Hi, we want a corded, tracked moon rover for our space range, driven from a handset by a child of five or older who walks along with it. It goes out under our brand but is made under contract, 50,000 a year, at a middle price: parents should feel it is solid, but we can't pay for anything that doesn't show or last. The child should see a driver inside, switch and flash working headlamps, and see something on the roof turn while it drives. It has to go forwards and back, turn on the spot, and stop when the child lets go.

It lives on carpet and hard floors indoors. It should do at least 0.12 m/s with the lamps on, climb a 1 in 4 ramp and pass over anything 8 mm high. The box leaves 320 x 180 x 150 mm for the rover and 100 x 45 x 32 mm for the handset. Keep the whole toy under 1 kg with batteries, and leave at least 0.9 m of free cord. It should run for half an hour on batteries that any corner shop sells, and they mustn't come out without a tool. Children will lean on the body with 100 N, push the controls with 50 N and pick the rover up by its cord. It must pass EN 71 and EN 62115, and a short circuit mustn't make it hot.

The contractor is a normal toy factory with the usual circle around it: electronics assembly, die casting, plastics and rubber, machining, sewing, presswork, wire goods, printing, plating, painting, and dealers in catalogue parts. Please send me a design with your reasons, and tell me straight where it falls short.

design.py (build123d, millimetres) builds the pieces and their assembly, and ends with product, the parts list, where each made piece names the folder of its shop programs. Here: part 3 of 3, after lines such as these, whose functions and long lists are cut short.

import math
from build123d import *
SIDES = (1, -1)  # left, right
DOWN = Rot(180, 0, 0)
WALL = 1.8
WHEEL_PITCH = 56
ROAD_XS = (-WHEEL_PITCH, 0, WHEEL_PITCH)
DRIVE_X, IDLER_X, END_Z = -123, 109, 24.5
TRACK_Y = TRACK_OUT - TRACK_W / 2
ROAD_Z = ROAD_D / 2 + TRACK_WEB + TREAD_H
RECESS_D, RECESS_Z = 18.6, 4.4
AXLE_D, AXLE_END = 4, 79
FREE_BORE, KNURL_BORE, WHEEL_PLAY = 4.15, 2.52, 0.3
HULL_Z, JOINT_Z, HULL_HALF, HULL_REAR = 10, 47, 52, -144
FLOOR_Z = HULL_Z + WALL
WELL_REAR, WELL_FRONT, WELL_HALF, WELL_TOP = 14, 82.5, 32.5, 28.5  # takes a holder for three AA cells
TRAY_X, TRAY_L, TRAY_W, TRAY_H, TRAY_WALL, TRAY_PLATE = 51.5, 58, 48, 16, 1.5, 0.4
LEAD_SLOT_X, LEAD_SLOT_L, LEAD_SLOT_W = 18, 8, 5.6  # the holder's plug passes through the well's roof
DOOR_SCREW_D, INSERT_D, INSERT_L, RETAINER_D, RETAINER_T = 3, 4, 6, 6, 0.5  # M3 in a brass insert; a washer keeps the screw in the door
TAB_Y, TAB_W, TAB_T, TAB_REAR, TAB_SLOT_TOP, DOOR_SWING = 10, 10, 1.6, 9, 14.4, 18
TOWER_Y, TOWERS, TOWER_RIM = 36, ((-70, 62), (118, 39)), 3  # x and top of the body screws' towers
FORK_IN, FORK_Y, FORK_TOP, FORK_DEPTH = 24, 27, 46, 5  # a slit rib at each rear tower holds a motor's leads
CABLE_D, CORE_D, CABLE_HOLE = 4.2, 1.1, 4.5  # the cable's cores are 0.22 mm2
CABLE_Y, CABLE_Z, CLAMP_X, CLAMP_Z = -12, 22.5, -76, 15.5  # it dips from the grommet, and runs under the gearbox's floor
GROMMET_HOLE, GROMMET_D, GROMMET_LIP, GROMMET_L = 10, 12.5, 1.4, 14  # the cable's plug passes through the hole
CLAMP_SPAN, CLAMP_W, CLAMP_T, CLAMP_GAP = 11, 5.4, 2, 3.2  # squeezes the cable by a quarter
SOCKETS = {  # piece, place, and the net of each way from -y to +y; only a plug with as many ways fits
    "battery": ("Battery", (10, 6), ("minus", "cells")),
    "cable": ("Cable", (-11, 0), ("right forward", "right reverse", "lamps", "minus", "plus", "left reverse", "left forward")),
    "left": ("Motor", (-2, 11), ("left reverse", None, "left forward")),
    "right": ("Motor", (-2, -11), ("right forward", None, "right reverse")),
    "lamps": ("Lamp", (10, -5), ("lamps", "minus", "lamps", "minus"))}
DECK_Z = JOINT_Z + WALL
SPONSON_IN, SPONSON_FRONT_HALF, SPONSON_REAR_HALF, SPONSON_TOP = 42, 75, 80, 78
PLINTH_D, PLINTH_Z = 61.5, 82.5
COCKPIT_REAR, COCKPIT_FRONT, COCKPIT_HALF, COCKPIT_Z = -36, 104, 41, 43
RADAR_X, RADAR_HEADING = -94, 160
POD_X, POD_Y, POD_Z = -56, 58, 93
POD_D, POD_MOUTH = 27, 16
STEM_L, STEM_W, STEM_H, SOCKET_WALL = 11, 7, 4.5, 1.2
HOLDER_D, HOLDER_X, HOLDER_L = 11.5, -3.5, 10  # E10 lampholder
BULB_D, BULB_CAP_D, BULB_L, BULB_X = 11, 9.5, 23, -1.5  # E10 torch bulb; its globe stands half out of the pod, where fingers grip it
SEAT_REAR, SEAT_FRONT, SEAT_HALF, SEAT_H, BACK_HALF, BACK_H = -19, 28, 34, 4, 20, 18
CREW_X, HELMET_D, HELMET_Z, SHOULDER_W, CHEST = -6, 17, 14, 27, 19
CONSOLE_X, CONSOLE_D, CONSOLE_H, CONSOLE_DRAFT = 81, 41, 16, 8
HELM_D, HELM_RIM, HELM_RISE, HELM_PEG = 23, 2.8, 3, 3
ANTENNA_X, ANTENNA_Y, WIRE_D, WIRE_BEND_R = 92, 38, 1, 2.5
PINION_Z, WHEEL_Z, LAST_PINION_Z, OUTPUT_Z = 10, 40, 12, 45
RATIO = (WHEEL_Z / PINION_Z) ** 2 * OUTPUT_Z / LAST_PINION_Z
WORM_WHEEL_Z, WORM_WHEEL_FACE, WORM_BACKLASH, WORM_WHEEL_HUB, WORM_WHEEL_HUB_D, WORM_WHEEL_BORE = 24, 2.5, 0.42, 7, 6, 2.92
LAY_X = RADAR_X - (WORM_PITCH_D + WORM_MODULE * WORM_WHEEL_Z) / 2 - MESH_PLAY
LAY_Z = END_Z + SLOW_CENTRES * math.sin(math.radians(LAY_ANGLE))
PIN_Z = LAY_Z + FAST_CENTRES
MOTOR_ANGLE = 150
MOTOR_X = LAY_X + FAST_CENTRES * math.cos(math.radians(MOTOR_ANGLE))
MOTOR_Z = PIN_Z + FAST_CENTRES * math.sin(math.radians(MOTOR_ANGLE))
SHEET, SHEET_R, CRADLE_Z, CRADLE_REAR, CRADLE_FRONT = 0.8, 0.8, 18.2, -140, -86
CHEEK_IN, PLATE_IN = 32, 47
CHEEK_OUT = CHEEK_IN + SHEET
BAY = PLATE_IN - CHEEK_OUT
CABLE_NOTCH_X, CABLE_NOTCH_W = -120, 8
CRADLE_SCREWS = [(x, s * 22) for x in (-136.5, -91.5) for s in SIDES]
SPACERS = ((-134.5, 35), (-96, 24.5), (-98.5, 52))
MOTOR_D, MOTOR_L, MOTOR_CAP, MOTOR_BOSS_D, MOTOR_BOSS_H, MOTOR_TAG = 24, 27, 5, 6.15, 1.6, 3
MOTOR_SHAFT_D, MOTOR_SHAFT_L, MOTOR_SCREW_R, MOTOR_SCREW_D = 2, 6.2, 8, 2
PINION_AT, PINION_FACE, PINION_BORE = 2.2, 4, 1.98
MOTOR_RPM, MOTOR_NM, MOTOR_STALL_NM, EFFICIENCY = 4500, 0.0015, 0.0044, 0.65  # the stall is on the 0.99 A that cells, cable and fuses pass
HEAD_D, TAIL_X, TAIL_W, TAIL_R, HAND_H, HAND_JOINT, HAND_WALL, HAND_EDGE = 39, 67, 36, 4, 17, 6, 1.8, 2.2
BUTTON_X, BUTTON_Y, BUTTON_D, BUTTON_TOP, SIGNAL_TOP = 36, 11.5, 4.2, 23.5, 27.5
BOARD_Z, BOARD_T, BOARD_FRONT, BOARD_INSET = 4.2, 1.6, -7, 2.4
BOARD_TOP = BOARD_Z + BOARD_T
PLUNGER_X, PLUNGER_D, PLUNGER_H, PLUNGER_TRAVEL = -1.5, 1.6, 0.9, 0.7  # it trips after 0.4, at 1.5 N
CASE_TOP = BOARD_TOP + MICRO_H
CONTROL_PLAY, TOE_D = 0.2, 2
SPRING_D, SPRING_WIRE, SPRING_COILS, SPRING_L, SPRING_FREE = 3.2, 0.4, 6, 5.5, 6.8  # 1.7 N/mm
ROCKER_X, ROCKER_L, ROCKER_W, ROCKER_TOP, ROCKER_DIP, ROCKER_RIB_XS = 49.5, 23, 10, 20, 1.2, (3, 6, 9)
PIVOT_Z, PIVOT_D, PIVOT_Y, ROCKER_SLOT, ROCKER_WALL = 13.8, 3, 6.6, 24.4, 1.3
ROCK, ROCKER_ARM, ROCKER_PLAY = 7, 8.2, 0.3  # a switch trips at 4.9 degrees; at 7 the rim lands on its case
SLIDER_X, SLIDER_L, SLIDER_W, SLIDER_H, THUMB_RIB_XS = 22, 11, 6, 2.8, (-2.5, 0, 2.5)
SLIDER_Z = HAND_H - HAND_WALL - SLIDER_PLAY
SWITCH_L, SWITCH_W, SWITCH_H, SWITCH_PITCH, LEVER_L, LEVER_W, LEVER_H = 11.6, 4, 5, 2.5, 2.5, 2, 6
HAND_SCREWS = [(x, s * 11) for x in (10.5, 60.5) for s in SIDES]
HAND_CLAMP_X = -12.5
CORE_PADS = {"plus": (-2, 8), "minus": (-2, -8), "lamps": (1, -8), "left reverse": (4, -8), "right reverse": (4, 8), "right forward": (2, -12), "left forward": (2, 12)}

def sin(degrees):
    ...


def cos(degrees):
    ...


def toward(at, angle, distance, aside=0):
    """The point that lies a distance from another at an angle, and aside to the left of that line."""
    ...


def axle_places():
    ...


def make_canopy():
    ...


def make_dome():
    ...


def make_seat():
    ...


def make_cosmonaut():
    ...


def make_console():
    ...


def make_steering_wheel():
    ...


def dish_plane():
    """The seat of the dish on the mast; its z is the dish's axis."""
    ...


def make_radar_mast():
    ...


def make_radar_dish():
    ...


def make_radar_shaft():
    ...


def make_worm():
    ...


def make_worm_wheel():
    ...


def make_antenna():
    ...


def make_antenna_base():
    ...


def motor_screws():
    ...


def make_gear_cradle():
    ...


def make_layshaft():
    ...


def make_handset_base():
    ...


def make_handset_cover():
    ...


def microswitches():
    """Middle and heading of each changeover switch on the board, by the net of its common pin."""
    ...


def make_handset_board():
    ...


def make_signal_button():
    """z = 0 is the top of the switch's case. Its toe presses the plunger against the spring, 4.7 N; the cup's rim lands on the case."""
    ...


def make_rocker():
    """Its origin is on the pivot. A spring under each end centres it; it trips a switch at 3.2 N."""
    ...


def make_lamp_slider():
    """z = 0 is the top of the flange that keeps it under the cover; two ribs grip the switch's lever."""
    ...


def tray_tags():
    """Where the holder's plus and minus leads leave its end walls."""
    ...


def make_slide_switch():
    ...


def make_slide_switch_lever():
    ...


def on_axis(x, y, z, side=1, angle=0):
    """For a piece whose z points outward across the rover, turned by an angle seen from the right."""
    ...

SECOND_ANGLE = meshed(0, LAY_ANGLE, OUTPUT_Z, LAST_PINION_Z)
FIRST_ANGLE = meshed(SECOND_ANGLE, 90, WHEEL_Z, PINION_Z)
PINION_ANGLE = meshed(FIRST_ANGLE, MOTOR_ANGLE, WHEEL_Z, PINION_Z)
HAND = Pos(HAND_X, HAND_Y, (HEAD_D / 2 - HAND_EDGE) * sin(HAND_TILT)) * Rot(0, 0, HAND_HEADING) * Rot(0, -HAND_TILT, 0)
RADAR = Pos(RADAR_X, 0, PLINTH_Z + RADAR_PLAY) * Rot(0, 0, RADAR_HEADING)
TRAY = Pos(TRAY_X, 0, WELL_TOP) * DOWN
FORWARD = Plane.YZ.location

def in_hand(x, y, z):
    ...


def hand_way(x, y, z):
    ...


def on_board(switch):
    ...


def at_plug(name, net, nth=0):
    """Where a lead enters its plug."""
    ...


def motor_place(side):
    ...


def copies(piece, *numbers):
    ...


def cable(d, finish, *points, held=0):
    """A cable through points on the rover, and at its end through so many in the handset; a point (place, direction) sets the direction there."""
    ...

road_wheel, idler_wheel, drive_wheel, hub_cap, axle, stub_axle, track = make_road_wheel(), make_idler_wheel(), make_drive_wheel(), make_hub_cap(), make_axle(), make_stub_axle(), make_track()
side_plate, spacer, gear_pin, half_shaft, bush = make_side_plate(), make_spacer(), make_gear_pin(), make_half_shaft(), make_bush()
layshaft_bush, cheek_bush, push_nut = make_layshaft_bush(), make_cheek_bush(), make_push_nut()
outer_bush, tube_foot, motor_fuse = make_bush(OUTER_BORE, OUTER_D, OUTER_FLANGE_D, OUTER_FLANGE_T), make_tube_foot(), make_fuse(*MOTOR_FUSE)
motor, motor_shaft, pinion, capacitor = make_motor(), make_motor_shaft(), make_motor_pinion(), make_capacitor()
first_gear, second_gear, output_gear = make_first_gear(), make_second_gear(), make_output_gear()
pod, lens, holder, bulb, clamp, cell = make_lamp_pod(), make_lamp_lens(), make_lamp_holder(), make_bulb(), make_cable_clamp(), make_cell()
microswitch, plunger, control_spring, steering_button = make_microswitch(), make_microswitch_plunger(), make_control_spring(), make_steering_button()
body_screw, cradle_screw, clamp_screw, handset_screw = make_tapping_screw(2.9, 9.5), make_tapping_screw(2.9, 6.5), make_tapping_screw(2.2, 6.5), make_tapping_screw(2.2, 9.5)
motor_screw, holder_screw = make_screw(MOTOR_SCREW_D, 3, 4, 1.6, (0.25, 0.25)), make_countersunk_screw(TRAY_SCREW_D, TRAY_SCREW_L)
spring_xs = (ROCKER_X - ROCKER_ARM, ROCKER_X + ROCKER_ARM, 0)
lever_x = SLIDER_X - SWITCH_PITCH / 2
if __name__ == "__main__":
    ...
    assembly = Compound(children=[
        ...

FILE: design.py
        *[Pos(x, s * TOWER_Y, top - WALL) * DOWN * body_screw for x, top in TOWERS for s in SIDES],  # Body screw
        Pos(0, 0, DECK_Z) * make_canopy(),  # Canopy-1
        Pos(RADAR_X, 0, PLINTH_Z) * make_dome(),  # Dome-1
        Pos(0, 0, COCKPIT_Z) * make_seat(),  # Seat-1
        Pos(CREW_X, 0, COCKPIT_Z + SEAT_H) * make_cosmonaut(),  # Cosmonaut-1
        Pos(CONSOLE_X, 0, COCKPIT_Z) * make_console(),  # Console-1
        Pos(CONSOLE_X, 0, COCKPIT_Z + CONSOLE_H + HELM_RISE) * make_steering_wheel(),  # Steering wheel-1
        Pos(ANTENNA_X, ANTENNA_Y, DECK_Z) * make_antenna_base(),  # Antenna base-1
        Pos(ANTENNA_X, ANTENNA_Y, DECK_Z) * make_antenna(),  # Antenna-1
        *[Pos(POD_X, s * POD_Y, POD_Z) * pod for s in SIDES],  # Lamp pod
        *[Pos(POD_X + POD_MOUTH, s * POD_Y, POD_Z) * FORWARD * lens for s in SIDES],  # Lamp lens
        *[Pos(POD_X + HOLDER_X, s * POD_Y, POD_Z) * FORWARD * holder for s in SIDES],  # Lamp holder
        *[Pos(POD_X + BULB_X, s * POD_Y, POD_Z) * FORWARD * bulb for s in SIDES],  # Bulb
        RADAR * make_radar_mast(),  # Radar mast-1
        RADAR * dish_plane().location * make_radar_dish(),  # Radar dish-1
        Pos(RADAR_X, 0, 0) * make_radar_shaft(),  # Radar shaft-1
        Pos(RADAR_X, 0, LAY_Z - WORM_WHEEL_FACE / 2) * make_worm_wheel(),  # Worm wheel-1
        on_axis(LAY_X, 0, LAY_Z) * make_worm(),  # Worm-1
        on_axis(LAY_X, 0, LAY_Z) * make_layshaft(),  # Layshaft-1
        Location() * make_gear_cradle(),  # Gear cradle-1
        *[Pos(x, y, CRADLE_Z + SHEET) * cradle_screw for x, y in CRADLE_SCREWS],  # Cradle screw
        *[on_axis(0, -s * PLATE_IN - (s > 0) * SHEET, 0, -1) * side_plate for s in SIDES],  # Side plate
        *[on_axis(x, CHEEK_OUT, z, s) * spacer for s in SIDES for x, z in SPACERS],  # Spacer
        *[on_axis(DRIVE_X, CHEEK_OUT, END_Z, s) * bush for s in SIDES],  # Inner bush
        *[on_axis(DRIVE_X, PLATE_IN, END_Z, s) * DOWN * outer_bush for s in SIDES],  # Outer bush
        *[on_axis(LAY_X, PLATE_IN, LAY_Z, s) * layshaft_bush for s in SIDES],  # Layshaft bush
        *[on_axis(LAY_X, CHEEK_OUT, LAY_Z, s) * DOWN * cheek_bush for s in SIDES],  # Cheek bush
        *[motor_place(s) * motor for s in SIDES],  # Motor
        *[motor_place(s) * motor_shaft for s in SIDES],  # Motor shaft
        *[motor_place(s) * capacitor for s in SIDES],  # Capacitor
        *[on_axis(x, CHEEK_OUT, z, s) * motor_screw for s in SIDES for x, z in motor_screws()],  # Motor screw, thread lock
        *[on_axis(MOTOR_X, CHEEK_IN + PINION_AT, MOTOR_Z, s, PINION_ANGLE) * pinion for s in SIDES],  # Motor pinion
        *[on_axis(LAY_X, CHEEK_OUT, PIN_Z, s) * gear_pin for s in SIDES],  # Gear pin
        *[on_axis(LAY_X, CHEEK_OUT, PIN_Z, s, FIRST_ANGLE) * first_gear for s in SIDES],  # First gear
        *[on_axis(LAY_X, CHEEK_OUT, LAY_Z, s, SECOND_ANGLE) * second_gear for s in SIDES],  # Second gear
        *[on_axis(DRIVE_X, CHEEK_OUT, END_Z, s) * output_gear for s in SIDES],  # Output gear
        *[on_axis(DRIVE_X, 0, END_Z, s) * half_shaft for s in SIDES],  # Half shaft
        *[on_axis(x, 0, z) * axle for x, z in axle_places() if x != WHEEL_PITCH],  # Axle
        *[on_axis(WHEEL_PITCH, 0, ROAD_Z, s) * stub_axle for s in SIDES],  # Stub axle
        *[on_axis(DRIVE_X, TRACK_Y, END_Z, s) * drive_wheel for s in SIDES],  # Drive wheel
        *[on_axis(x, TRACK_Y, ROAD_Z, s) * road_wheel for x in ROAD_XS for s in SIDES],  # Road wheel
        *[on_axis(IDLER_X, TRACK_Y, END_Z, s) * idler_wheel for s in SIDES],  # Idler wheel
        *[on_axis(x, TRACK_Y + RECESS_Z + WHEEL_PLAY, z, s) * push_nut for x, z in axle_places() for s in SIDES],  # Push nut
        *[on_axis(x, AXLE_END, z, s) * hub_cap for x, z in [(DRIVE_X, END_Z)] + axle_places() for s in SIDES],  # Hub cap
        *[on_axis(0, -s * TRACK_Y, 0, -1) * track for s in SIDES],  # Track
        Pos(CLAMP_X, CABLE_Y, CLAMP_Z + CLAMP_GAP / 2) * clamp,  # Cable clamp-1
        HAND * Pos(HAND_CLAMP_X, 0, HAND_JOINT + CLAMP_GAP / 2) * clamp,  # Cable clamp-2
        *[Pos(CLAMP_X, CABLE_Y + s * CLAMP_SPAN / 2, CLAMP_Z + CLAMP_GAP / 2 + CLAMP_T) * clamp_screw for s in SIDES],  # Clamp screw
        *[HAND * Pos(HAND_CLAMP_X, s * CLAMP_SPAN / 2, HAND_JOINT + CLAMP_GAP / 2 + CLAMP_T) * clamp_screw for s in SIDES],  # Clamp screw
        HAND * make_handset_base(),  # Handset base-1
        HAND * make_handset_cover(),  # Handset cover-1
        *[HAND * Pos(x, y, BOARD_Z - HAND_WALL) * DOWN * handset_screw for x, y in HAND_SCREWS],  # Handset screw
        HAND * Pos(0, 0, BOARD_Z) * make_handset_board(),  # Handset board-1
        *[on_board(at) * microswitch for at in microswitches().values()],  # Microswitch
        *[on_board(at) * plunger for at in microswitches().values()],  # Microswitch plunger
        *[HAND * Pos(x, 0, CASE_TOP) * control_spring for x in spring_xs],  # Control spring
        HAND * Pos(SLIDER_X, 0, BOARD_TOP) * make_slide_switch(),  # Lamp switch-1
        HAND * Pos(SLIDER_X, 0, BOARD_TOP) * make_slide_switch_lever(),  # Lamp switch lever-1
        HAND * Pos(lever_x, 0, SLIDER_Z) * make_lamp_slider(),  # Lamp slider-1
        HAND * Pos(ROCKER_X, 0, PIVOT_Z) * make_rocker(),  # Rocker-1
        *[HAND * Pos(BUTTON_X, -s * BUTTON_Y, CASE_TOP) * steering_button for s in SIDES],  # Steering button
        HAND * Pos(0, 0, CASE_TOP) * make_signal_button(),  # Signal button-1
    ])

    yellow, cream, turquoise, red, black = "#d99a1c plastic", "#ddd0a8 plastic", "#2f8f8c plastic", "#9c2a2a plastic", "black plastic"
    motor_name = "brushed DC can motor 260, 4.5 V, 3 ohm, 1.5 mN m at 5000 rpm on 3.7 V 0.39 A"
    switch_name = "slide switch SPDT, 11.6 x 4, 2.5 mm travel, lever 6"
    micro_name = "changeover microswitch with board pins at 5.08, case 12.8 x 5.8 x 6.5, 3 A, 1.5 N"
    holder_name = "battery holder 3 x AA, 58 x 48 x 16, leads, 4.5 V"
    bush_entry = {"bought": "flanged sintered bush 3 x 6 x 4, flange 9 x 1.5", "material": "sintered bronze SINT-A50, oil-soaked", "finish": "bronze", "grams": 0.9}
    made = {
        "Hull": ("ABS", black), "Battery door": ("ABS", black), "Cable clamp": ("PA6-GF30", black), "Body": ("ABS", yellow),
        "Canopy": ("PC", "clear"), "Dome": ("PC", "clear"), "Lamp lens": ("PC", "clear"), "Lamp pod": ("ABS", turquoise),
        "Seat": ("ABS", red), "Cosmonaut": ("ABS", cream), "Console": ("ABS", "#b5605c plastic"), "Steering wheel": ("ABS", cream),
        "Antenna base": ("PC-ABS", cream), "Antenna": ("stainless spring steel 301", "steel"),
        "Radar mast": ("ABS", turquoise), "Radar dish": ("ABS", turquoise), "Radar shaft": ("cold-heading steel C10C", "zinc steel"),
        "Worm wheel": ("acetal (POM)", "white plastic"), "Worm": ("brass C360", "brass"), "Layshaft": ("cold-heading steel C10C", "zinc steel"),
        "Layshaft bush": ("acetal (POM)", "white plastic"), "Cheek bush": ("acetal (POM)", "white plastic"),
        "Gear cradle": ("galvanised steel DX51D", "zinc steel"), "Side plate": ("galvanised steel DX51D", "zinc steel"),
        "Tube foot": ("cold-heading steel C10C", "zinc steel"), "Spacer": ("cold-heading steel C10C", "zinc steel"), "Gear pin": ("cold-heading steel C10C", "zinc steel"), "Motor pinion": ("brass C360", "brass"),
        "First gear": ("acetal (POM)", "white plastic"), "Second gear": ("acetal (POM)", "white plastic"), "Output gear": ("acetal (POM)", "white plastic"),
        "Half shaft": ("steel C45", "steel"), "Axle": ("cold-heading steel C10C", "zinc steel"), "Stub axle": ("cold-heading steel C10C", "zinc steel"),
        "Drive wheel": ("PA6", cream), "Road wheel": ("PA6", cream), "Idler wheel": ("PA6", cream), "Hub cap": ("acetal (POM)", "#c79a55 plastic"), "Track": ("rubber NR", "black rubber"),
        "Junction board": ("FR4", "green"), "Handset base": ("ABS", cream), "Handset cover": ("ABS", cream), "Handset board": ("FR4", "green"),
        "Control spring": ("stainless steel 304", "steel"),
        "Rocker": ("ABS", red), "Steering button": ("ABS", red), "Signal button": ("ABS", black), "Lamp slider": ("ABS", turquoise)}
    pieces = {name: {"folder": name.lower().replace(" ", "_"), "material": material, "finish": finish} for name, (material, finish) in made.items()}
    pieces["Spacer"]["set"] = True
    for kind, _, nets in SOCKETS.values():
        pieces[f"{kind} socket"] = {"bought": f"JST PH header B{len(nets)}B-PH-K, {len(nets)} ways, 2 A", "material": "PA6", "finish": "white plastic", "grams": round(0.06 * len(nets), 2)}
        pieces[f"{kind} plug"] = {"bought": f"JST PH plug PHR-{len(nets)} with crimp contacts, {len(nets)} ways, 2 A", "material": "PA6", "finish": "white plastic", "grams": round(0.06 * len(nets), 2)}
    pieces |= {
        "Motor": {"bought": motor_name, "material": "steel", "finish": "zinc steel", "grams": 28,
                  "threads": [{"male": False, "d": MOTOR_SCREW_D, "pitch": 0.4, "from": [s * MOTOR_SCREW_R, 0, 0], "to": [s * MOTOR_SCREW_R, 0, -3.5]} for s in SIDES]},
        "Motor shaft": {"bought": motor_name, "material": "steel", "finish": "steel", "grams": 0.4},
        "Capacitor": {"bought": "ceramic disc capacitor 100 nF 50 V", "material": "ceramic", "finish": "#c08040 plastic", "grams": 0.2},
        "Main fuse": {"bought": "resettable fuse for surface mounting, size 1812, holds 1.1 A, trips at 1.95 A", "material": "FR4", "finish": black, "grams": 0.05},
        "Motor fuse": {"bought": "resettable fuse for surface mounting, size 1206, holds 0.35 A, trips at 0.75 A", "material": "FR4", "finish": black, "grams": 0.02},
        "Cell": {"bought": "CELL AA", "finish": "blue paint", "grams": 23},  # alkaline LR6
        "Battery holder": {"bought": holder_name, "material": "PP", "finish": black, "grams": 8},
        "Holder contacts": {"bought": holder_name, "material": "spring steel, nickel plated", "finish": "nickel", "grams": 1.8, "flexible": True},
        "Grommet": {"bought": "rubber sleeve grommet for a 10 mm hole, cable 4.2, 1.8 mm panel, sleeve 14", "material": "rubber", "finish": "black rubber", "grams": 0.8, "flexible": True},
        "Push nut": {"bought": "push-on retaining clip for a 4 mm shaft, 11.3 x 1.3", "material": "spring steel", "finish": "zinc steel", "grams": 0.15, "flexible": True},
        "Lamp holder": {"bought": "E10 lampholder with solder tags", "material": "brass", "finish": "nickel", "grams": 1.5,
                        "threads": [{"male": False, "d": BULB_CAP_D, "pitch": 1.81, "from": [0, 0, HOLDER_L], "to": [0, 0, BULB_X - HOLDER_X]}]},
        "Bulb": {"bought": "torch bulb E10, 4.5 V 0.1 A", "material": "glass", "finish": "clear", "grams": 1.5,
                 "threads": [{"male": True, "d": BULB_CAP_D, "pitch": 1.81, "from": [0, 0, 10], "to": [0, 0, 2]}]},
        "Inner bush": bush_entry, "Outer bush": bush_entry | {"bought": "flanged sintered bush 4 x 8 x 4, flange 12 x 2", "grams": 1.8},
        "Lamp switch": {"bought": switch_name, "material": "zinc steel", "finish": "zinc steel", "grams": 0.5},
        "Lamp switch lever": {"bought": switch_name, "material": "pom", "finish": black, "grams": 0.05},
        "Microswitch": {"bought": micro_name, "material": "pbt", "finish": black, "grams": 0.52},
        "Microswitch plunger": {"bought": micro_name, "material": "pbt", "finish": "red plastic", "grams": 0.01},
        "Holder screw": {"bought": "WOOD 2.5x8"}, "Board screw": {"bought": "TAPPING 2.2x6.5"},
        "Body screw": {"bought": "TAPPING 2.9x9.5"}, "Cradle screw": {"bought": "TAPPING 2.9x6.5"},
        "Clamp screw": {"bought": "TAPPING 2.2x6.5"}, "Handset screw": {"bought": "TAPPING 2.2x9.5"}, "Motor screw, thread lock": {"bought": "ISO7045 M2x3"},
        "Door screw": {"bought": "ISO7045 M3x6"}, "Door insert": {"bought": "INSERT M3x6"},
        "Retaining washer": {"bought": "nylon screw retaining washer M3, 6 x 0.5", "material": "PA6", "finish": "white plastic", "grams": 0.02,
                             "threads": [{"male": False, "d": DOOR_SCREW_D, "pitch": 0.5, "from": [0, 0, 0], "to": [0, 0, -RETAINER_T]}]}}

    bodies = {"frame": ["Hull-1"], "radar": ["Radar shaft-1", "Worm wheel-1", "Radar mast-1", "Radar dish-1"], "rocker": ["Rocker-1"],
              "signal button": ["Signal button-1"], "lamp slider": ["Lamp switch lever-1", "Lamp slider-1"],
              "handset": ["Handset base-1", "Handset cover-1", "Handset board-1", "Lamp switch-1", "Cable clamp-2", *copies("Clamp screw", 3, 4), *copies("Handset screw", 1, 2, 3, 4),
                          *copies("Microswitch", *range(1, 8)), *copies("Control spring", 1, 2, 3)]}
    joints, couples, drives, rolling, gearbox_steps, motor_steps, wheel_steps = [], [], [], [], [], [], []
    joins = [["Worm-1", "Layshaft-1", "press"], ["Second gear-1", "Layshaft-1", "press"], ["Worm wheel-1", "Radar shaft-1", "press"], ["Radar mast-1", "Radar shaft-1", "press"],
             ["Radar dish-1", "Radar mast-1", "glue"], ["Antenna base-1", "Antenna-1", "overmould"], ["Cosmonaut-1", "Seat-1", "glue"], ["Steering wheel-1", "Console-1", "glue"],
             *[[copy, "Body-1", "glue"] for copy in ("Canopy-1", "Dome-1", "Seat-1", "Console-1", "Antenna base-1", "Lamp pod-1", "Lamp pod-2")],
             *[[copy, "Body-1", "press"] for copy in copies("Tube foot", 1, 2)],
             ["Grommet-1", "Hull-1", "snap"], ["Lamp switch-1", "Handset board-1", "solder"], ["Lamp slider-1", "Lamp switch lever-1", "press"],
             ["Door insert-1", "Hull-1", "press"],  # knurled, and melted in hot
             *[[copy, "Handset board-1", "solder"] for copy in copies("Microswitch", *range(1, 8))]]
    sockets = ["Battery socket-1", "Cable socket-1", "Motor socket-1", "Motor socket-2", "Lamp socket-1"]
    joins += [join for copy in sockets for join in ([copy, "Junction board-1", "solder"], [copy.replace("socket", "plug"), copy, "press"])]
    fuses = ["Main fuse-1", *copies("Motor fuse", 1, 2)]
    joins += [[copy, "Junction board-1", "solder"] for copy in fuses]

    def hinge(name, x, y, z):
        joints.append({"name": name, "type": "hinge", "on": "frame", "moves": name, "at": [x, y, z], "axis": [0, 1, 0]})

    for n, (s, side) in enumerate(zip(SIDES, ("left", "right")), 1):
        drive, second, first, rotor = (f"{side} {part}" for part in ("drive", "second gear", "first gear", "motor"))
        out, spacers, axles = [0, s, 0], copies("Spacer", *range(3 * n - 2, 3 * n + 1)), ("Axle-1", "Axle-2", f"Stub axle-{n}", "Axle-3")
        bodies[drive] = [f"{piece}-{n}" for piece in ("Half shaft", "Output gear", "Drive wheel", "Hub cap")]
        bodies[second] = [f"Second gear-{n}"] + (["Layshaft-1", "Worm-1"] if s > 0 else [])
        bodies[first] = [f"First gear-{n}"]
        bodies[rotor] = [f"Motor shaft-{n}", f"Motor pinion-{n}"]
        hinge(drive, DRIVE_X, s * PLATE_IN, END_Z)
        hinge(second, LAY_X, s * (CHEEK_OUT + BAY / 2), LAY_Z)
        hinge(first, LAY_X, s * (CHEEK_OUT + BAY / 2), PIN_Z)
        hinge(rotor, MOTOR_X, s * CHEEK_IN, MOTOR_Z)
        couples += [{"follows": second, "drive": drive, "ratio": -OUTPUT_Z / LAST_PINION_Z, "between": [f"Second gear-{n}", f"Output gear-{n}"]},
                    {"follows": first, "drive": second, "ratio": -WHEEL_Z / PINION_Z, "between": [f"First gear-{n}", f"Second gear-{n}"]},
                    {"follows": rotor, "drive": first, "ratio": -WHEEL_Z / PINION_Z, "between": [f"Motor pinion-{n}", f"First gear-{n}"]}]
        free = [(f"{side} road wheel {k + 1}", f"Road wheel-{2 * k + n}", x, ROAD_Z) for k, x in enumerate(ROAD_XS)] + [(f"{side} idler", f"Idler wheel-{n}", IDLER_X, END_Z)]
        for name, copy, x, z in free:
            bodies[name] = [copy]
            hinge(name, x, s * TRACK_Y, z)
            couples.append({"follows": name, "drive": drive, "between": [copy, f"Drive wheel-{n}"], "belt": f"Track-{n}"})
        rolling += [[name, copy] for name, copy, *_ in (free[0], free[2])]
        drives.append({"joint": drive, "by": [f"Motor-{n}", f"Motor shaft-{n}"], "rated": round(MOTOR_NM * RATIO * EFFICIENCY, 3),
                       "peak": round(MOTOR_STALL_NM * RATIO * EFFICIENCY, 2), "speed": MOTOR_RPM * 6 / RATIO})
        joins += [[f"Motor pinion-{n}", f"Motor shaft-{n}", "press"], [f"Output gear-{n}", f"Half shaft-{n}", "press"], [f"Drive wheel-{n}", f"Half shaft-{n}", "press"],
                  [f"Inner bush-{n}", "Gear cradle-1", "press"], [f"Outer bush-{n}", f"Side plate-{n}", "press"], [f"Layshaft bush-{n}", f"Side plate-{n}", "press"], [f"Capacitor-{n}", f"Motor-{n}", "solder"],
                  [f"Cheek bush-{n}", "Gear cradle-1", "press"], *[[f"Push nut-{2 * k + n}", shaft, "clamp"] for k, shaft in enumerate(axles)],
                  [f"Lamp holder-{n}", f"Lamp pod-{n}", "glue"], [f"Lamp lens-{n}", f"Lamp pod-{n}", "snap"],
                  *[[spacer_copy, plate, "stake"] for spacer_copy in spacers for plate in ("Gear cradle-1", f"Side plate-{n}")],
                  *[[f"Hub cap-{2 * k + n}", shaft, "press"] for k, shaft in enumerate((f"Half shaft-{n}", *axles))]]
        gearbox_steps += [
            {"put": spacers + [f"Inner bush-{n}", f"Gear pin-{n}"], "from": out, "travel": 6}, {"put": [f"Cheek bush-{n}"], "from": out, "travel": 22},
            {"put": [f"First gear-{n}"], "from": out, "travel": 20}, {"put": [f"Second gear-{n}"], "from": out, "travel": 20},
            {"group": f"{side} output", "steps": [{"put": [f"Half shaft-{n}"]}, {"put": [f"Output gear-{n}"], "from": [0, -s, 0], "travel": 18}]},
            {"put": [f"@{side} output"], "from": out, "travel": 22},
            {"group": f"{side} plate", "steps": [{"put": [f"Side plate-{n}"]}, {"put": [f"Outer bush-{n}", f"Layshaft bush-{n}"], "from": [0, -s, 0], "travel": 5}]},
            {"put": [f"@{side} plate"], "from": out, "travel": 38}]
        motor_steps += [
            {"group": f"{side} motor unit", "steps": [{"put": [f"Motor-{n}", f"Motor shaft-{n}"]}, {"put": [f"Motor pinion-{n}"], "from": out, "travel": 8}, {"put": [f"Capacitor-{n}"], "from": [0, -s, 0], "travel": 6}]},
            {"put": [f"@{side} motor unit"], "from": [cos(MOTOR_ANGLE), 0, sin(MOTOR_ANGLE)], "travel": 40},
            {"put": copies("Motor screw, thread lock", 2 * n - 1, 2 * n), "from": out, "travel": 20}]
        wheel_steps += [{"put": [f"Stub axle-{n}"], "path": [[0, -s * 50, 0], [0, 0, -15]]},
                        {"put": [f"Drive wheel-{n}", *[copy for _, copy, *_ in free]], "from": out, "travel": 32},
                        {"put": copies("Push nut", *range(n, 9, 2)), "from": out, "travel": 12},
                        {"put": copies("Hub cap", *range(n, 11, 2)), "from": out, "travel": 10}]
        bodies[f"{side} button"] = [f"Steering button-{n}"]

    up, down, hand_up, hand_down = [0, 0, 1], [0, 0, -1], hand_way(0, 0, 1), hand_way(0, 0, -1)
    buttons = [("left button", "Steering button-1", BUTTON_X, -BUTTON_Y, -CONTROL_PLAY, PLUNGER_TRAVEL, 3), ("right button", "Steering button-2", BUTTON_X, BUTTON_Y, -CONTROL_PLAY, PLUNGER_TRAVEL, 5),
               ("signal button", "Signal button-1", 0, 0, 0, PLUNGER_TRAVEL + CONTROL_PLAY, 7)]
    joints += [{"name": "radar", "type": "hinge", "on": "frame", "moves": "radar", "at": [RADAR_X, 0, PLINTH_Z - 4], "axis": up},
               {"name": "handset", "type": "ball", "on": "frame", "moves": "handset", "at": in_hand(-HEAD_D / 2, 0, HAND_JOINT), "axis": hand_way(1, 0, 0), "slack": True},
               {"name": "rocker", "type": "hinge", "on": "handset", "moves": "rocker", "at": in_hand(ROCKER_X, 0, PIVOT_Z), "axis": hand_way(0, -1, 0), "range": [-ROCK, ROCK], "holds_by": "hand"},
               {"name": "lamp slider", "type": "slide", "on": "handset", "moves": "lamp slider", "at": in_hand(lever_x, 0, BOARD_TOP + SWITCH_H), "axis": hand_way(1, 0, 0), "range": [0, SWITCH_PITCH],
                "holds_by": ["Lamp switch-1", "Lamp switch lever-1"]},
               *[{"name": name, "type": "slide", "on": "handset", "moves": name, "at": in_hand(x, y, HAND_H), "axis": hand_down, "range": [out, home]} for name, _, x, y, out, home, _ in buttons]]
    couples.append({"follows": "radar", "drive": "left second gear", "ratio": 1 / WORM_WHEEL_Z, "between": ["Worm wheel-1", "Worm-1"]})
    stops = [{"joint": "rocker", "at": s * ROCK, "between": ["Rocker-1", f"Microswitch-{n}"]} for n, s in enumerate(SIDES, 1)]
    stops += [{"joint": name, "at": at, "between": [copy, other]} for name, copy, _, _, out, home, n in buttons for at, other in ((out, "Handset cover-1"), (home, f"Microswitch-{n}"))]
    springs = [{"copy": f"Control spring-{n}", "from": ["handset", in_hand(x, 0, CASE_TOP)], "to": [body, in_hand(x, 0, CASE_TOP + SPRING_L)]}
               for n, (x, body) in enumerate(zip(spring_xs, ("rocker", "rocker", "signal button")), 1)]
    followers = []
    pressed_by = ["Rocker-1"] * 2 + ["Steering button-1"] * 2 + ["Steering button-2"] * 2 + ["Signal button-1"]
    for n, ((net, switch), control) in enumerate(zip(microswitches().items(), pressed_by), 1):
        name = f"{net} plunger"
        bodies[name] = [f"Microswitch plunger-{n}"]
        joints.append({"name": name, "type": "slide", "on": "handset", "moves": name, "at": in_hand(*toward(switch, switch[2], PLUNGER_X), CASE_TOP), "axis": hand_down, "range": [0, PLUNGER_TRAVEL]})
        followers.append({"joint": name, "between": [f"Microswitch plunger-{n}", control], "toward": -1})

    # Electrics. One rail: 4.5 V from three alkaline AA cells (0.45 ohm) through a resettable fuse on the junction board, which holds 1.1 A and trips at 1.95 A.
    # Both tracks at their rated pull and the lamps take 0.96 A; a short at the handset would draw 6 A, and two stalled motors 1.7 A.
    # On that board each motor's forward lead has a resettable fuse of its own, of about 0.6 ohm, which holds 0.35 A and trips at 0.75 A.
    # A 7-core cable of 0.22 mm2 (0.1 ohm a core) carries plus, minus, two leads for each motor and the lamp feed; at rated pull the motors get 3.5 V.
    # Cells, cable, motors and lamps each plug into the junction board.
    # Rocker: two changeover microswitches rest on minus and lift the forward or the reverse line to plus.
    # Each motor lead has a changeover microswitch that rests on one of these lines; a steering button lifts its own side's reverse lead
    # and the other side's forward lead to plus, so the rover spins on the spot, or veers while the rocker is held.
    # Stop: with all controls let go both motors are shorted to minus, which brakes them. Each motor has 100 nF across it.
    # Lamps: two bulbs in parallel, switched by the slider or flashed by the signal button; they return to the cells' minus.
    floor = CABLE_D / 2
    cable_end, aft, ahead = (CLAMP_X + 6, CABLE_Y, CLAMP_Z), (-1, 0, 0), (1, 0, 0)
    cables = [cable(CABLE_D, "#8f8470 plastic", (cable_end, aft), ((CRADLE_FRONT, CABLE_Y, CLAMP_Z - 0.3), aft), ((CABLE_NOTCH_X + 4, CABLE_Y, CLAMP_Z - 0.5), aft), ((HULL_REAR + WALL, CABLE_Y, CABLE_Z), aft),
                    ((HULL_REAR - GROMMET_L, CABLE_Y, CABLE_Z - 0.2), aft), (-174, 0, 21), (-187, 24, 17), ((-206, 33, 13), (-1, 0, 0)),
                    ((-224, 13, 13), (0, -1, 0)), (-196, -20, 18), (-162, -44, 24), (-149, -70, 26), (-135, -98, 25), (-119, -118, 20),
                    (-98, -129, 14), (-73, -135, 8), (-42, -140, 3.5), ((-6, -148, floor), (1, -0.2, 0)), ((42, -156, floor), (1, 0, 0)), ((74, -142, floor), (1, 1.3, 0)), ((83, -110, floor), (0, 1, 0)),
                    ((62, -85, floor), (-1, 0, 0)), ((-12, -85, floor), (-1, -0.1, 0)), ((-62, -118, floor), (-1, -0.7, 0)), (-99, -138, 3), (-130, -158, 7), (-143, -185, 8), (-128, -216, 8), (-93, -251, 7),
                    (-59, -276, 5), (-34, -279, 4), (-13, -267, 4), (4, -246, 5), (in_hand(-HEAD_D / 2 - 2, 0, HAND_JOINT), hand_way(1, 0, 0)), (in_hand(HAND_CLAMP_X + 3, 0, HAND_JOINT), hand_way(1, 0, 0)), held=2)]
    colours = {"plus": "red", "minus": "black", "lamps": "yellow", "left reverse": "white", "right reverse": "white", "right forward": "blue", "left forward": "blue"}
    for net, colour in colours.items():  # the cores pass over the rear axle
        x, y, z = at_plug("cable", net)
        cables.append(cable(CORE_D, f"{colour} plastic", ((cable_end[0], CABLE_Y + y / 6, CLAMP_Z), ahead), (-62, CABLE_Y + 1 + y / 4, 24), ((-50, y * 0.7 - 4, 35), (1, 0.6, 0.3)), ((x, y, z), down)))
    plus_tag, minus_tag = [tuple((TRAY * Pos(x + math.copysign(CORE_D / 2, x), y, z)).position) for x, y, z in tray_tags()]
    beside, over = -TRAY_W / 2 - 3, WELL_TOP + WALL + 5
    from_holder = {"cells": [(plus_tag, (0, -1, 0)), (LEAD_SLOT_X + 1, 7, plus_tag[2] + 0.5)],
                   "minus": [(minus_tag, (0, -1, 0)), ((minus_tag[0], beside + 5, minus_tag[2] + 2), (0, -1, 0.4)), ((minus_tag[0] - 6, beside, 25), aft), ((26, beside, 25), aft), ((LEAD_SLOT_X, beside + 9, 23), (0, 1, -0.3)), (LEAD_SLOT_X, -7, 21)]}
    for s, (net, colour) in zip(SIDES, (("cells", "red"), ("minus", "black"))):
        x, y, z = at_plug("battery", net)
        cables.append(cable(CORE_D, f"{colour} plastic", *from_holder[net], ((LEAD_SLOT_X, s, WELL_TOP), up), ((LEAD_SLOT_X - 7, s + 1, over + 1), aft), ((x + 8, y, over + 1), aft), ((x, y, z), down)))
    for s, side in zip(SIDES, ("left", "right")):
        tag = s * (CHEEK_IN - MOTOR_L - MOTOR_TAG - 0.4)
        lower, upper = [(x, tag, z) for x, z in motor_screws()]
        ends = ([(-125, s * 13, 63), (-134, s * 3, 57), ((-134, tag, 48), down), (lower, (1, 0, -0.3))], [(-117, s * 7, 64), (upper, down)])
        for k, way in enumerate(("forward", "reverse")):  # through the slit rib and over the motor, clear of the worm wheel
            x, y, z = at_plug(side, f"{side} {way}")
            slit, lane = FORK_TOP - FORK_DEPTH + 1 + 1.2 * k, s * (21 - 2 * k)
            cables.append(cable(CORE_D, f"{colours[f'{side} {way}']} plastic", ((x, y, z), up), ((x - 8, y + s * 3, 37), (-1, s * 0.4, 0.2)), ((TOWERS[0][0] + 4, s * FORK_Y, slit), aft),
                                ((TOWERS[0][0] - 2, s * FORK_Y, slit), aft), (-86, lane + s * 2, 52), (-100, lane, 61), (-113, lane - s * 3, 64), *ends[k]))

    # The lamp leads lie in a loop under the cockpit, so that they are plugged in before the top is lowered.
    for nth, s in enumerate(SIDES[::-1]):
        for pole, net in zip(SIDES, ("lamps", "minus")):
            x, y, z = at_plug("lamps", net, nth)
            stem_y, tag_x = s * POD_Y + pole * 0.8, POD_X + HOLDER_X - 1.5
            cables.append(cable(CORE_D, f"{colours[net]} plastic", ((x, y, z), up), ((x + 7, y + s * 3, 33 + pole * 0.6), (1, s * 0.7, 0)), ((2, s * (28 + pole), 31), (0, s, 0)), ((-16, s * (44 + pole), 28), aft),
                                ((-40, s * (44 + pole), 30), (-1, 0, 0.5)), ((-52 + pole, s * 45, 47), up), (POD_X + 1, s * (POD_Y - 7) + pole * 0.8, SPONSON_TOP - 15), ((POD_X, stem_y, SPONSON_TOP - STEM_H), up),
                                ((POD_X, stem_y, POD_Z - 14), up), ((tag_x, stem_y, POD_Z - 5), up), ((tag_x, stem_y, POD_Z), up)))
    for net, (x, y) in CORE_PADS.items():
        s = math.copysign(1, y)
        cables.append(cable(CORE_D, f"{colours[net]} plastic", (in_hand(HAND_CLAMP_X - 1, s * 0.6, HAND_JOINT + 0.5), hand_way(1, 0, 0)), in_hand(HAND_CLAMP_X + 4, s * 1.2, HAND_JOINT + 1), in_hand(-5, s * 5.5, BOARD_TOP + 3.5),
                            (in_hand(x, y, BOARD_TOP), hand_down), held=4))

    product = {
        "name": "Corded tracked moon rover toy",
        "yearly": 50000,
        "pieces": pieces,
        "bodies": bodies,
        "joins": joins,
        "joints": joints,
        "stops": stops,
        "couples": couples,
        "followers": followers,
        "springs": springs,
        "drives": drives,  # rated, each track pulls 3.7 N at 0.124 m/s; a turn on the spot takes 2.1 N, and flexing the track 0.5 N
        "rolls": {"along": [1, 0, 0], "wheels": rolling, "driven_by": "left road wheel 1"},
        "cables": cables,
        "order": [
            {"put": ["Hull-1"]},
            {"put": ["Door insert-1"], "from": down, "travel": 12},
            {"put": ["Grommet-1"], "from": list(aft), "travel": 10},
            {"put": ["Cable clamp-1"], "from": up, "travel": 35},
            {"put": copies("Clamp screw", 1, 2), "from": up, "travel": 38},
            {"group": "junction", "steps": [{"put": ["Junction board-1"]}, {"put": fuses, "from": up, "travel": 4}, {"put": sockets, "from": up, "travel": 8}]},
            {"put": ["@junction"], "from": up, "travel": 35},
            {"put": copies("Board screw", 1, 2), "from": up, "travel": 35},
            {"group": "gearbox", "steps": [
                {"put": ["Gear cradle-1"]},
                {"group": "worm shaft", "steps": [{"put": ["Layshaft-1"]}, {"put": ["Worm-1"], "from": [0, -1, 0], "travel": 56}]},
                {"put": ["@worm shaft"], "path": [[10, 0, 0], [20, 0, 8]]},
                *gearbox_steps]},
            {"put": ["@gearbox"], "from": up, "travel": 50},
            {"put": copies("Cradle screw", 1, 2, 3, 4), "from": up, "travel": 50},
            {"put": copies("Axle", 1, 2, 3), "from": [0, 1, 0], "travel": 160},
            *wheel_steps,  # anvils between the inner ends of the half-shafts and of the stub axles take the press's force
            {"put": ["Battery holder-1", "Holder contacts-1"], "from": down, "travel": 22},
            {"put": copies("Holder screw", 1, 2), "from": down, "travel": 28},
            *motor_steps,
            {"put": [copy.replace("socket", "plug") for copy in sockets], "from": up, "travel": 24},
            {"group": "radar drive", "steps": [{"put": ["Radar shaft-1"]}, {"put": ["Worm wheel-1"], "from": down, "travel": 28}]},
            {"put": ["@radar drive"], "from": up, "travel": 55},  # it is meshed with the worm in the open
            {"group": "top", "steps": [
                {"put": ["Body-1"]},
                {"put": copies("Tube foot", 1, 2), "from": down, "travel": 8},
                {"put": ["Seat-1", "Console-1"], "from": up, "travel": 12},
                {"put": ["Cosmonaut-1", "Steering wheel-1"], "from": up, "travel": 20},
                {"put": ["Canopy-1"], "from": up, "travel": 35},
                {"group": "antenna", "steps": [{"put": ["Antenna-1"]}, {"put": ["Antenna base-1"], "from": down, "travel": 46}]},  # moulded round the wire
                {"put": ["@antenna"], "from": up, "travel": 35},
                *[step for n in (1, 2) for step in (
                    {"group": f"headlamp {n}", "steps": [{"put": [f"Lamp pod-{n}"]}, *[{"put": [f"{piece}-{n}"], "from": [1, 0, 0], "travel": 28} for piece in ("Lamp holder", "Bulb", "Lamp lens")]]},
                    {"put": [f"@headlamp {n}"], "from": up, "travel": 10})]]},
            {"put": ["@top"], "from": up, "travel": 58},
            {"put": copies("Body screw", 1, 2, 3, 4), "from": down, "travel": 62},
            {"group": "radar head", "steps": [{"put": ["Radar mast-1"]}, {"put": ["Radar dish-1"], "from": list((RADAR * dish_plane().location).z_axis.direction), "travel": 12}]},
            {"put": ["@radar head"], "from": up, "travel": 15},
            {"put": ["Dome-1"], "from": up, "travel": 40},
            {"put": copies("Track", 1, 2), "in_place": "opened"},  # endless, and stretched over the wheels
            {"put": copies("Cell", 1, 2, 3), "from": down, "travel": 22},
            {"group": "door", "steps": [{"put": ["Battery door-1"]}, {"put": ["Retaining washer-1"], "from": up, "travel": 4}]},
            {"put": ["@door"], "turn": {"at": [WELL_REAR - 2.5, 0, FLOOR_Z], "axis": [0, 1, 0], "angle": DOOR_SWING}, "path": [[3 * cos(DOOR_SWING), 0, -3 * sin(DOOR_SWING)], [0, 0, -8]]},
            {"put": ["Door screw-1"], "from": down, "travel": 14},
            {"group": "handset", "steps": [
                {"put": ["Handset base-1"]},
                {"group": "switch board", "steps": [
                    {"put": ["Handset board-1"]},
                    *[{"put": [f"Microswitch-{n}", f"Microswitch plunger-{n}"], "from": hand_up, "travel": 12} for n in range(1, 8)],
                    {"put": ["Lamp switch-1", "Lamp switch lever-1"], "from": hand_up, "travel": 8}]},
                {"put": ["@switch board"], "from": hand_up, "travel": 12},
                {"put": ["Cable clamp-2"], "from": hand_up, "travel": 8},
                {"put": copies("Clamp screw", 3, 4), "from": hand_up, "travel": 10},
                {"put": copies("Control spring", 1, 2, 3), "from": hand_up, "travel": 6},
                {"put": ["Rocker-1", "Steering button-1", "Steering button-2", "Signal button-1", "Lamp slider-1"], "from": hand_up, "travel": 10},
                {"put": ["Handset cover-1"], "from": hand_up, "travel": 24},
                {"put": copies("Handset screw", 1, 2, 3, 4), "from": hand_down, "travel": 14}]},
            {"put": ["@handset"], "from": up, "travel": 30}],
        "show": [
            {"move": {"lamp slider": SWITCH_PITCH}, "seconds": 0.4}, {"light": True, "seconds": 0.4},
            {"move": {"rocker": ROCK}, "seconds": 0.3}, {"move": {"left drive": 720, "right drive": 720}, "seconds": 2, "steady": True}, {"move": {"rocker": 0}, "seconds": 0.3},
            {"move": {"rocker": -ROCK}, "seconds": 0.3}, {"move": {"left drive": 0, "right drive": 0}, "seconds": 2, "steady": True}, {"move": {"rocker": 0}, "seconds": 0.3}],
        "spec": {"grams": 890, "volts": 4.5, "watts": 4.3, "use": "toy",  # the mass is an estimate: 820 for the rover and 70 for the handset and its cord
                 "loads": [{"on": "Body-1", "newtons": 100, "way": down},  # a child leans on it
                           *[{"joint": name, "newtons": 50} for name in ("rocker", "left button", "right button", "signal button")]]},
    }
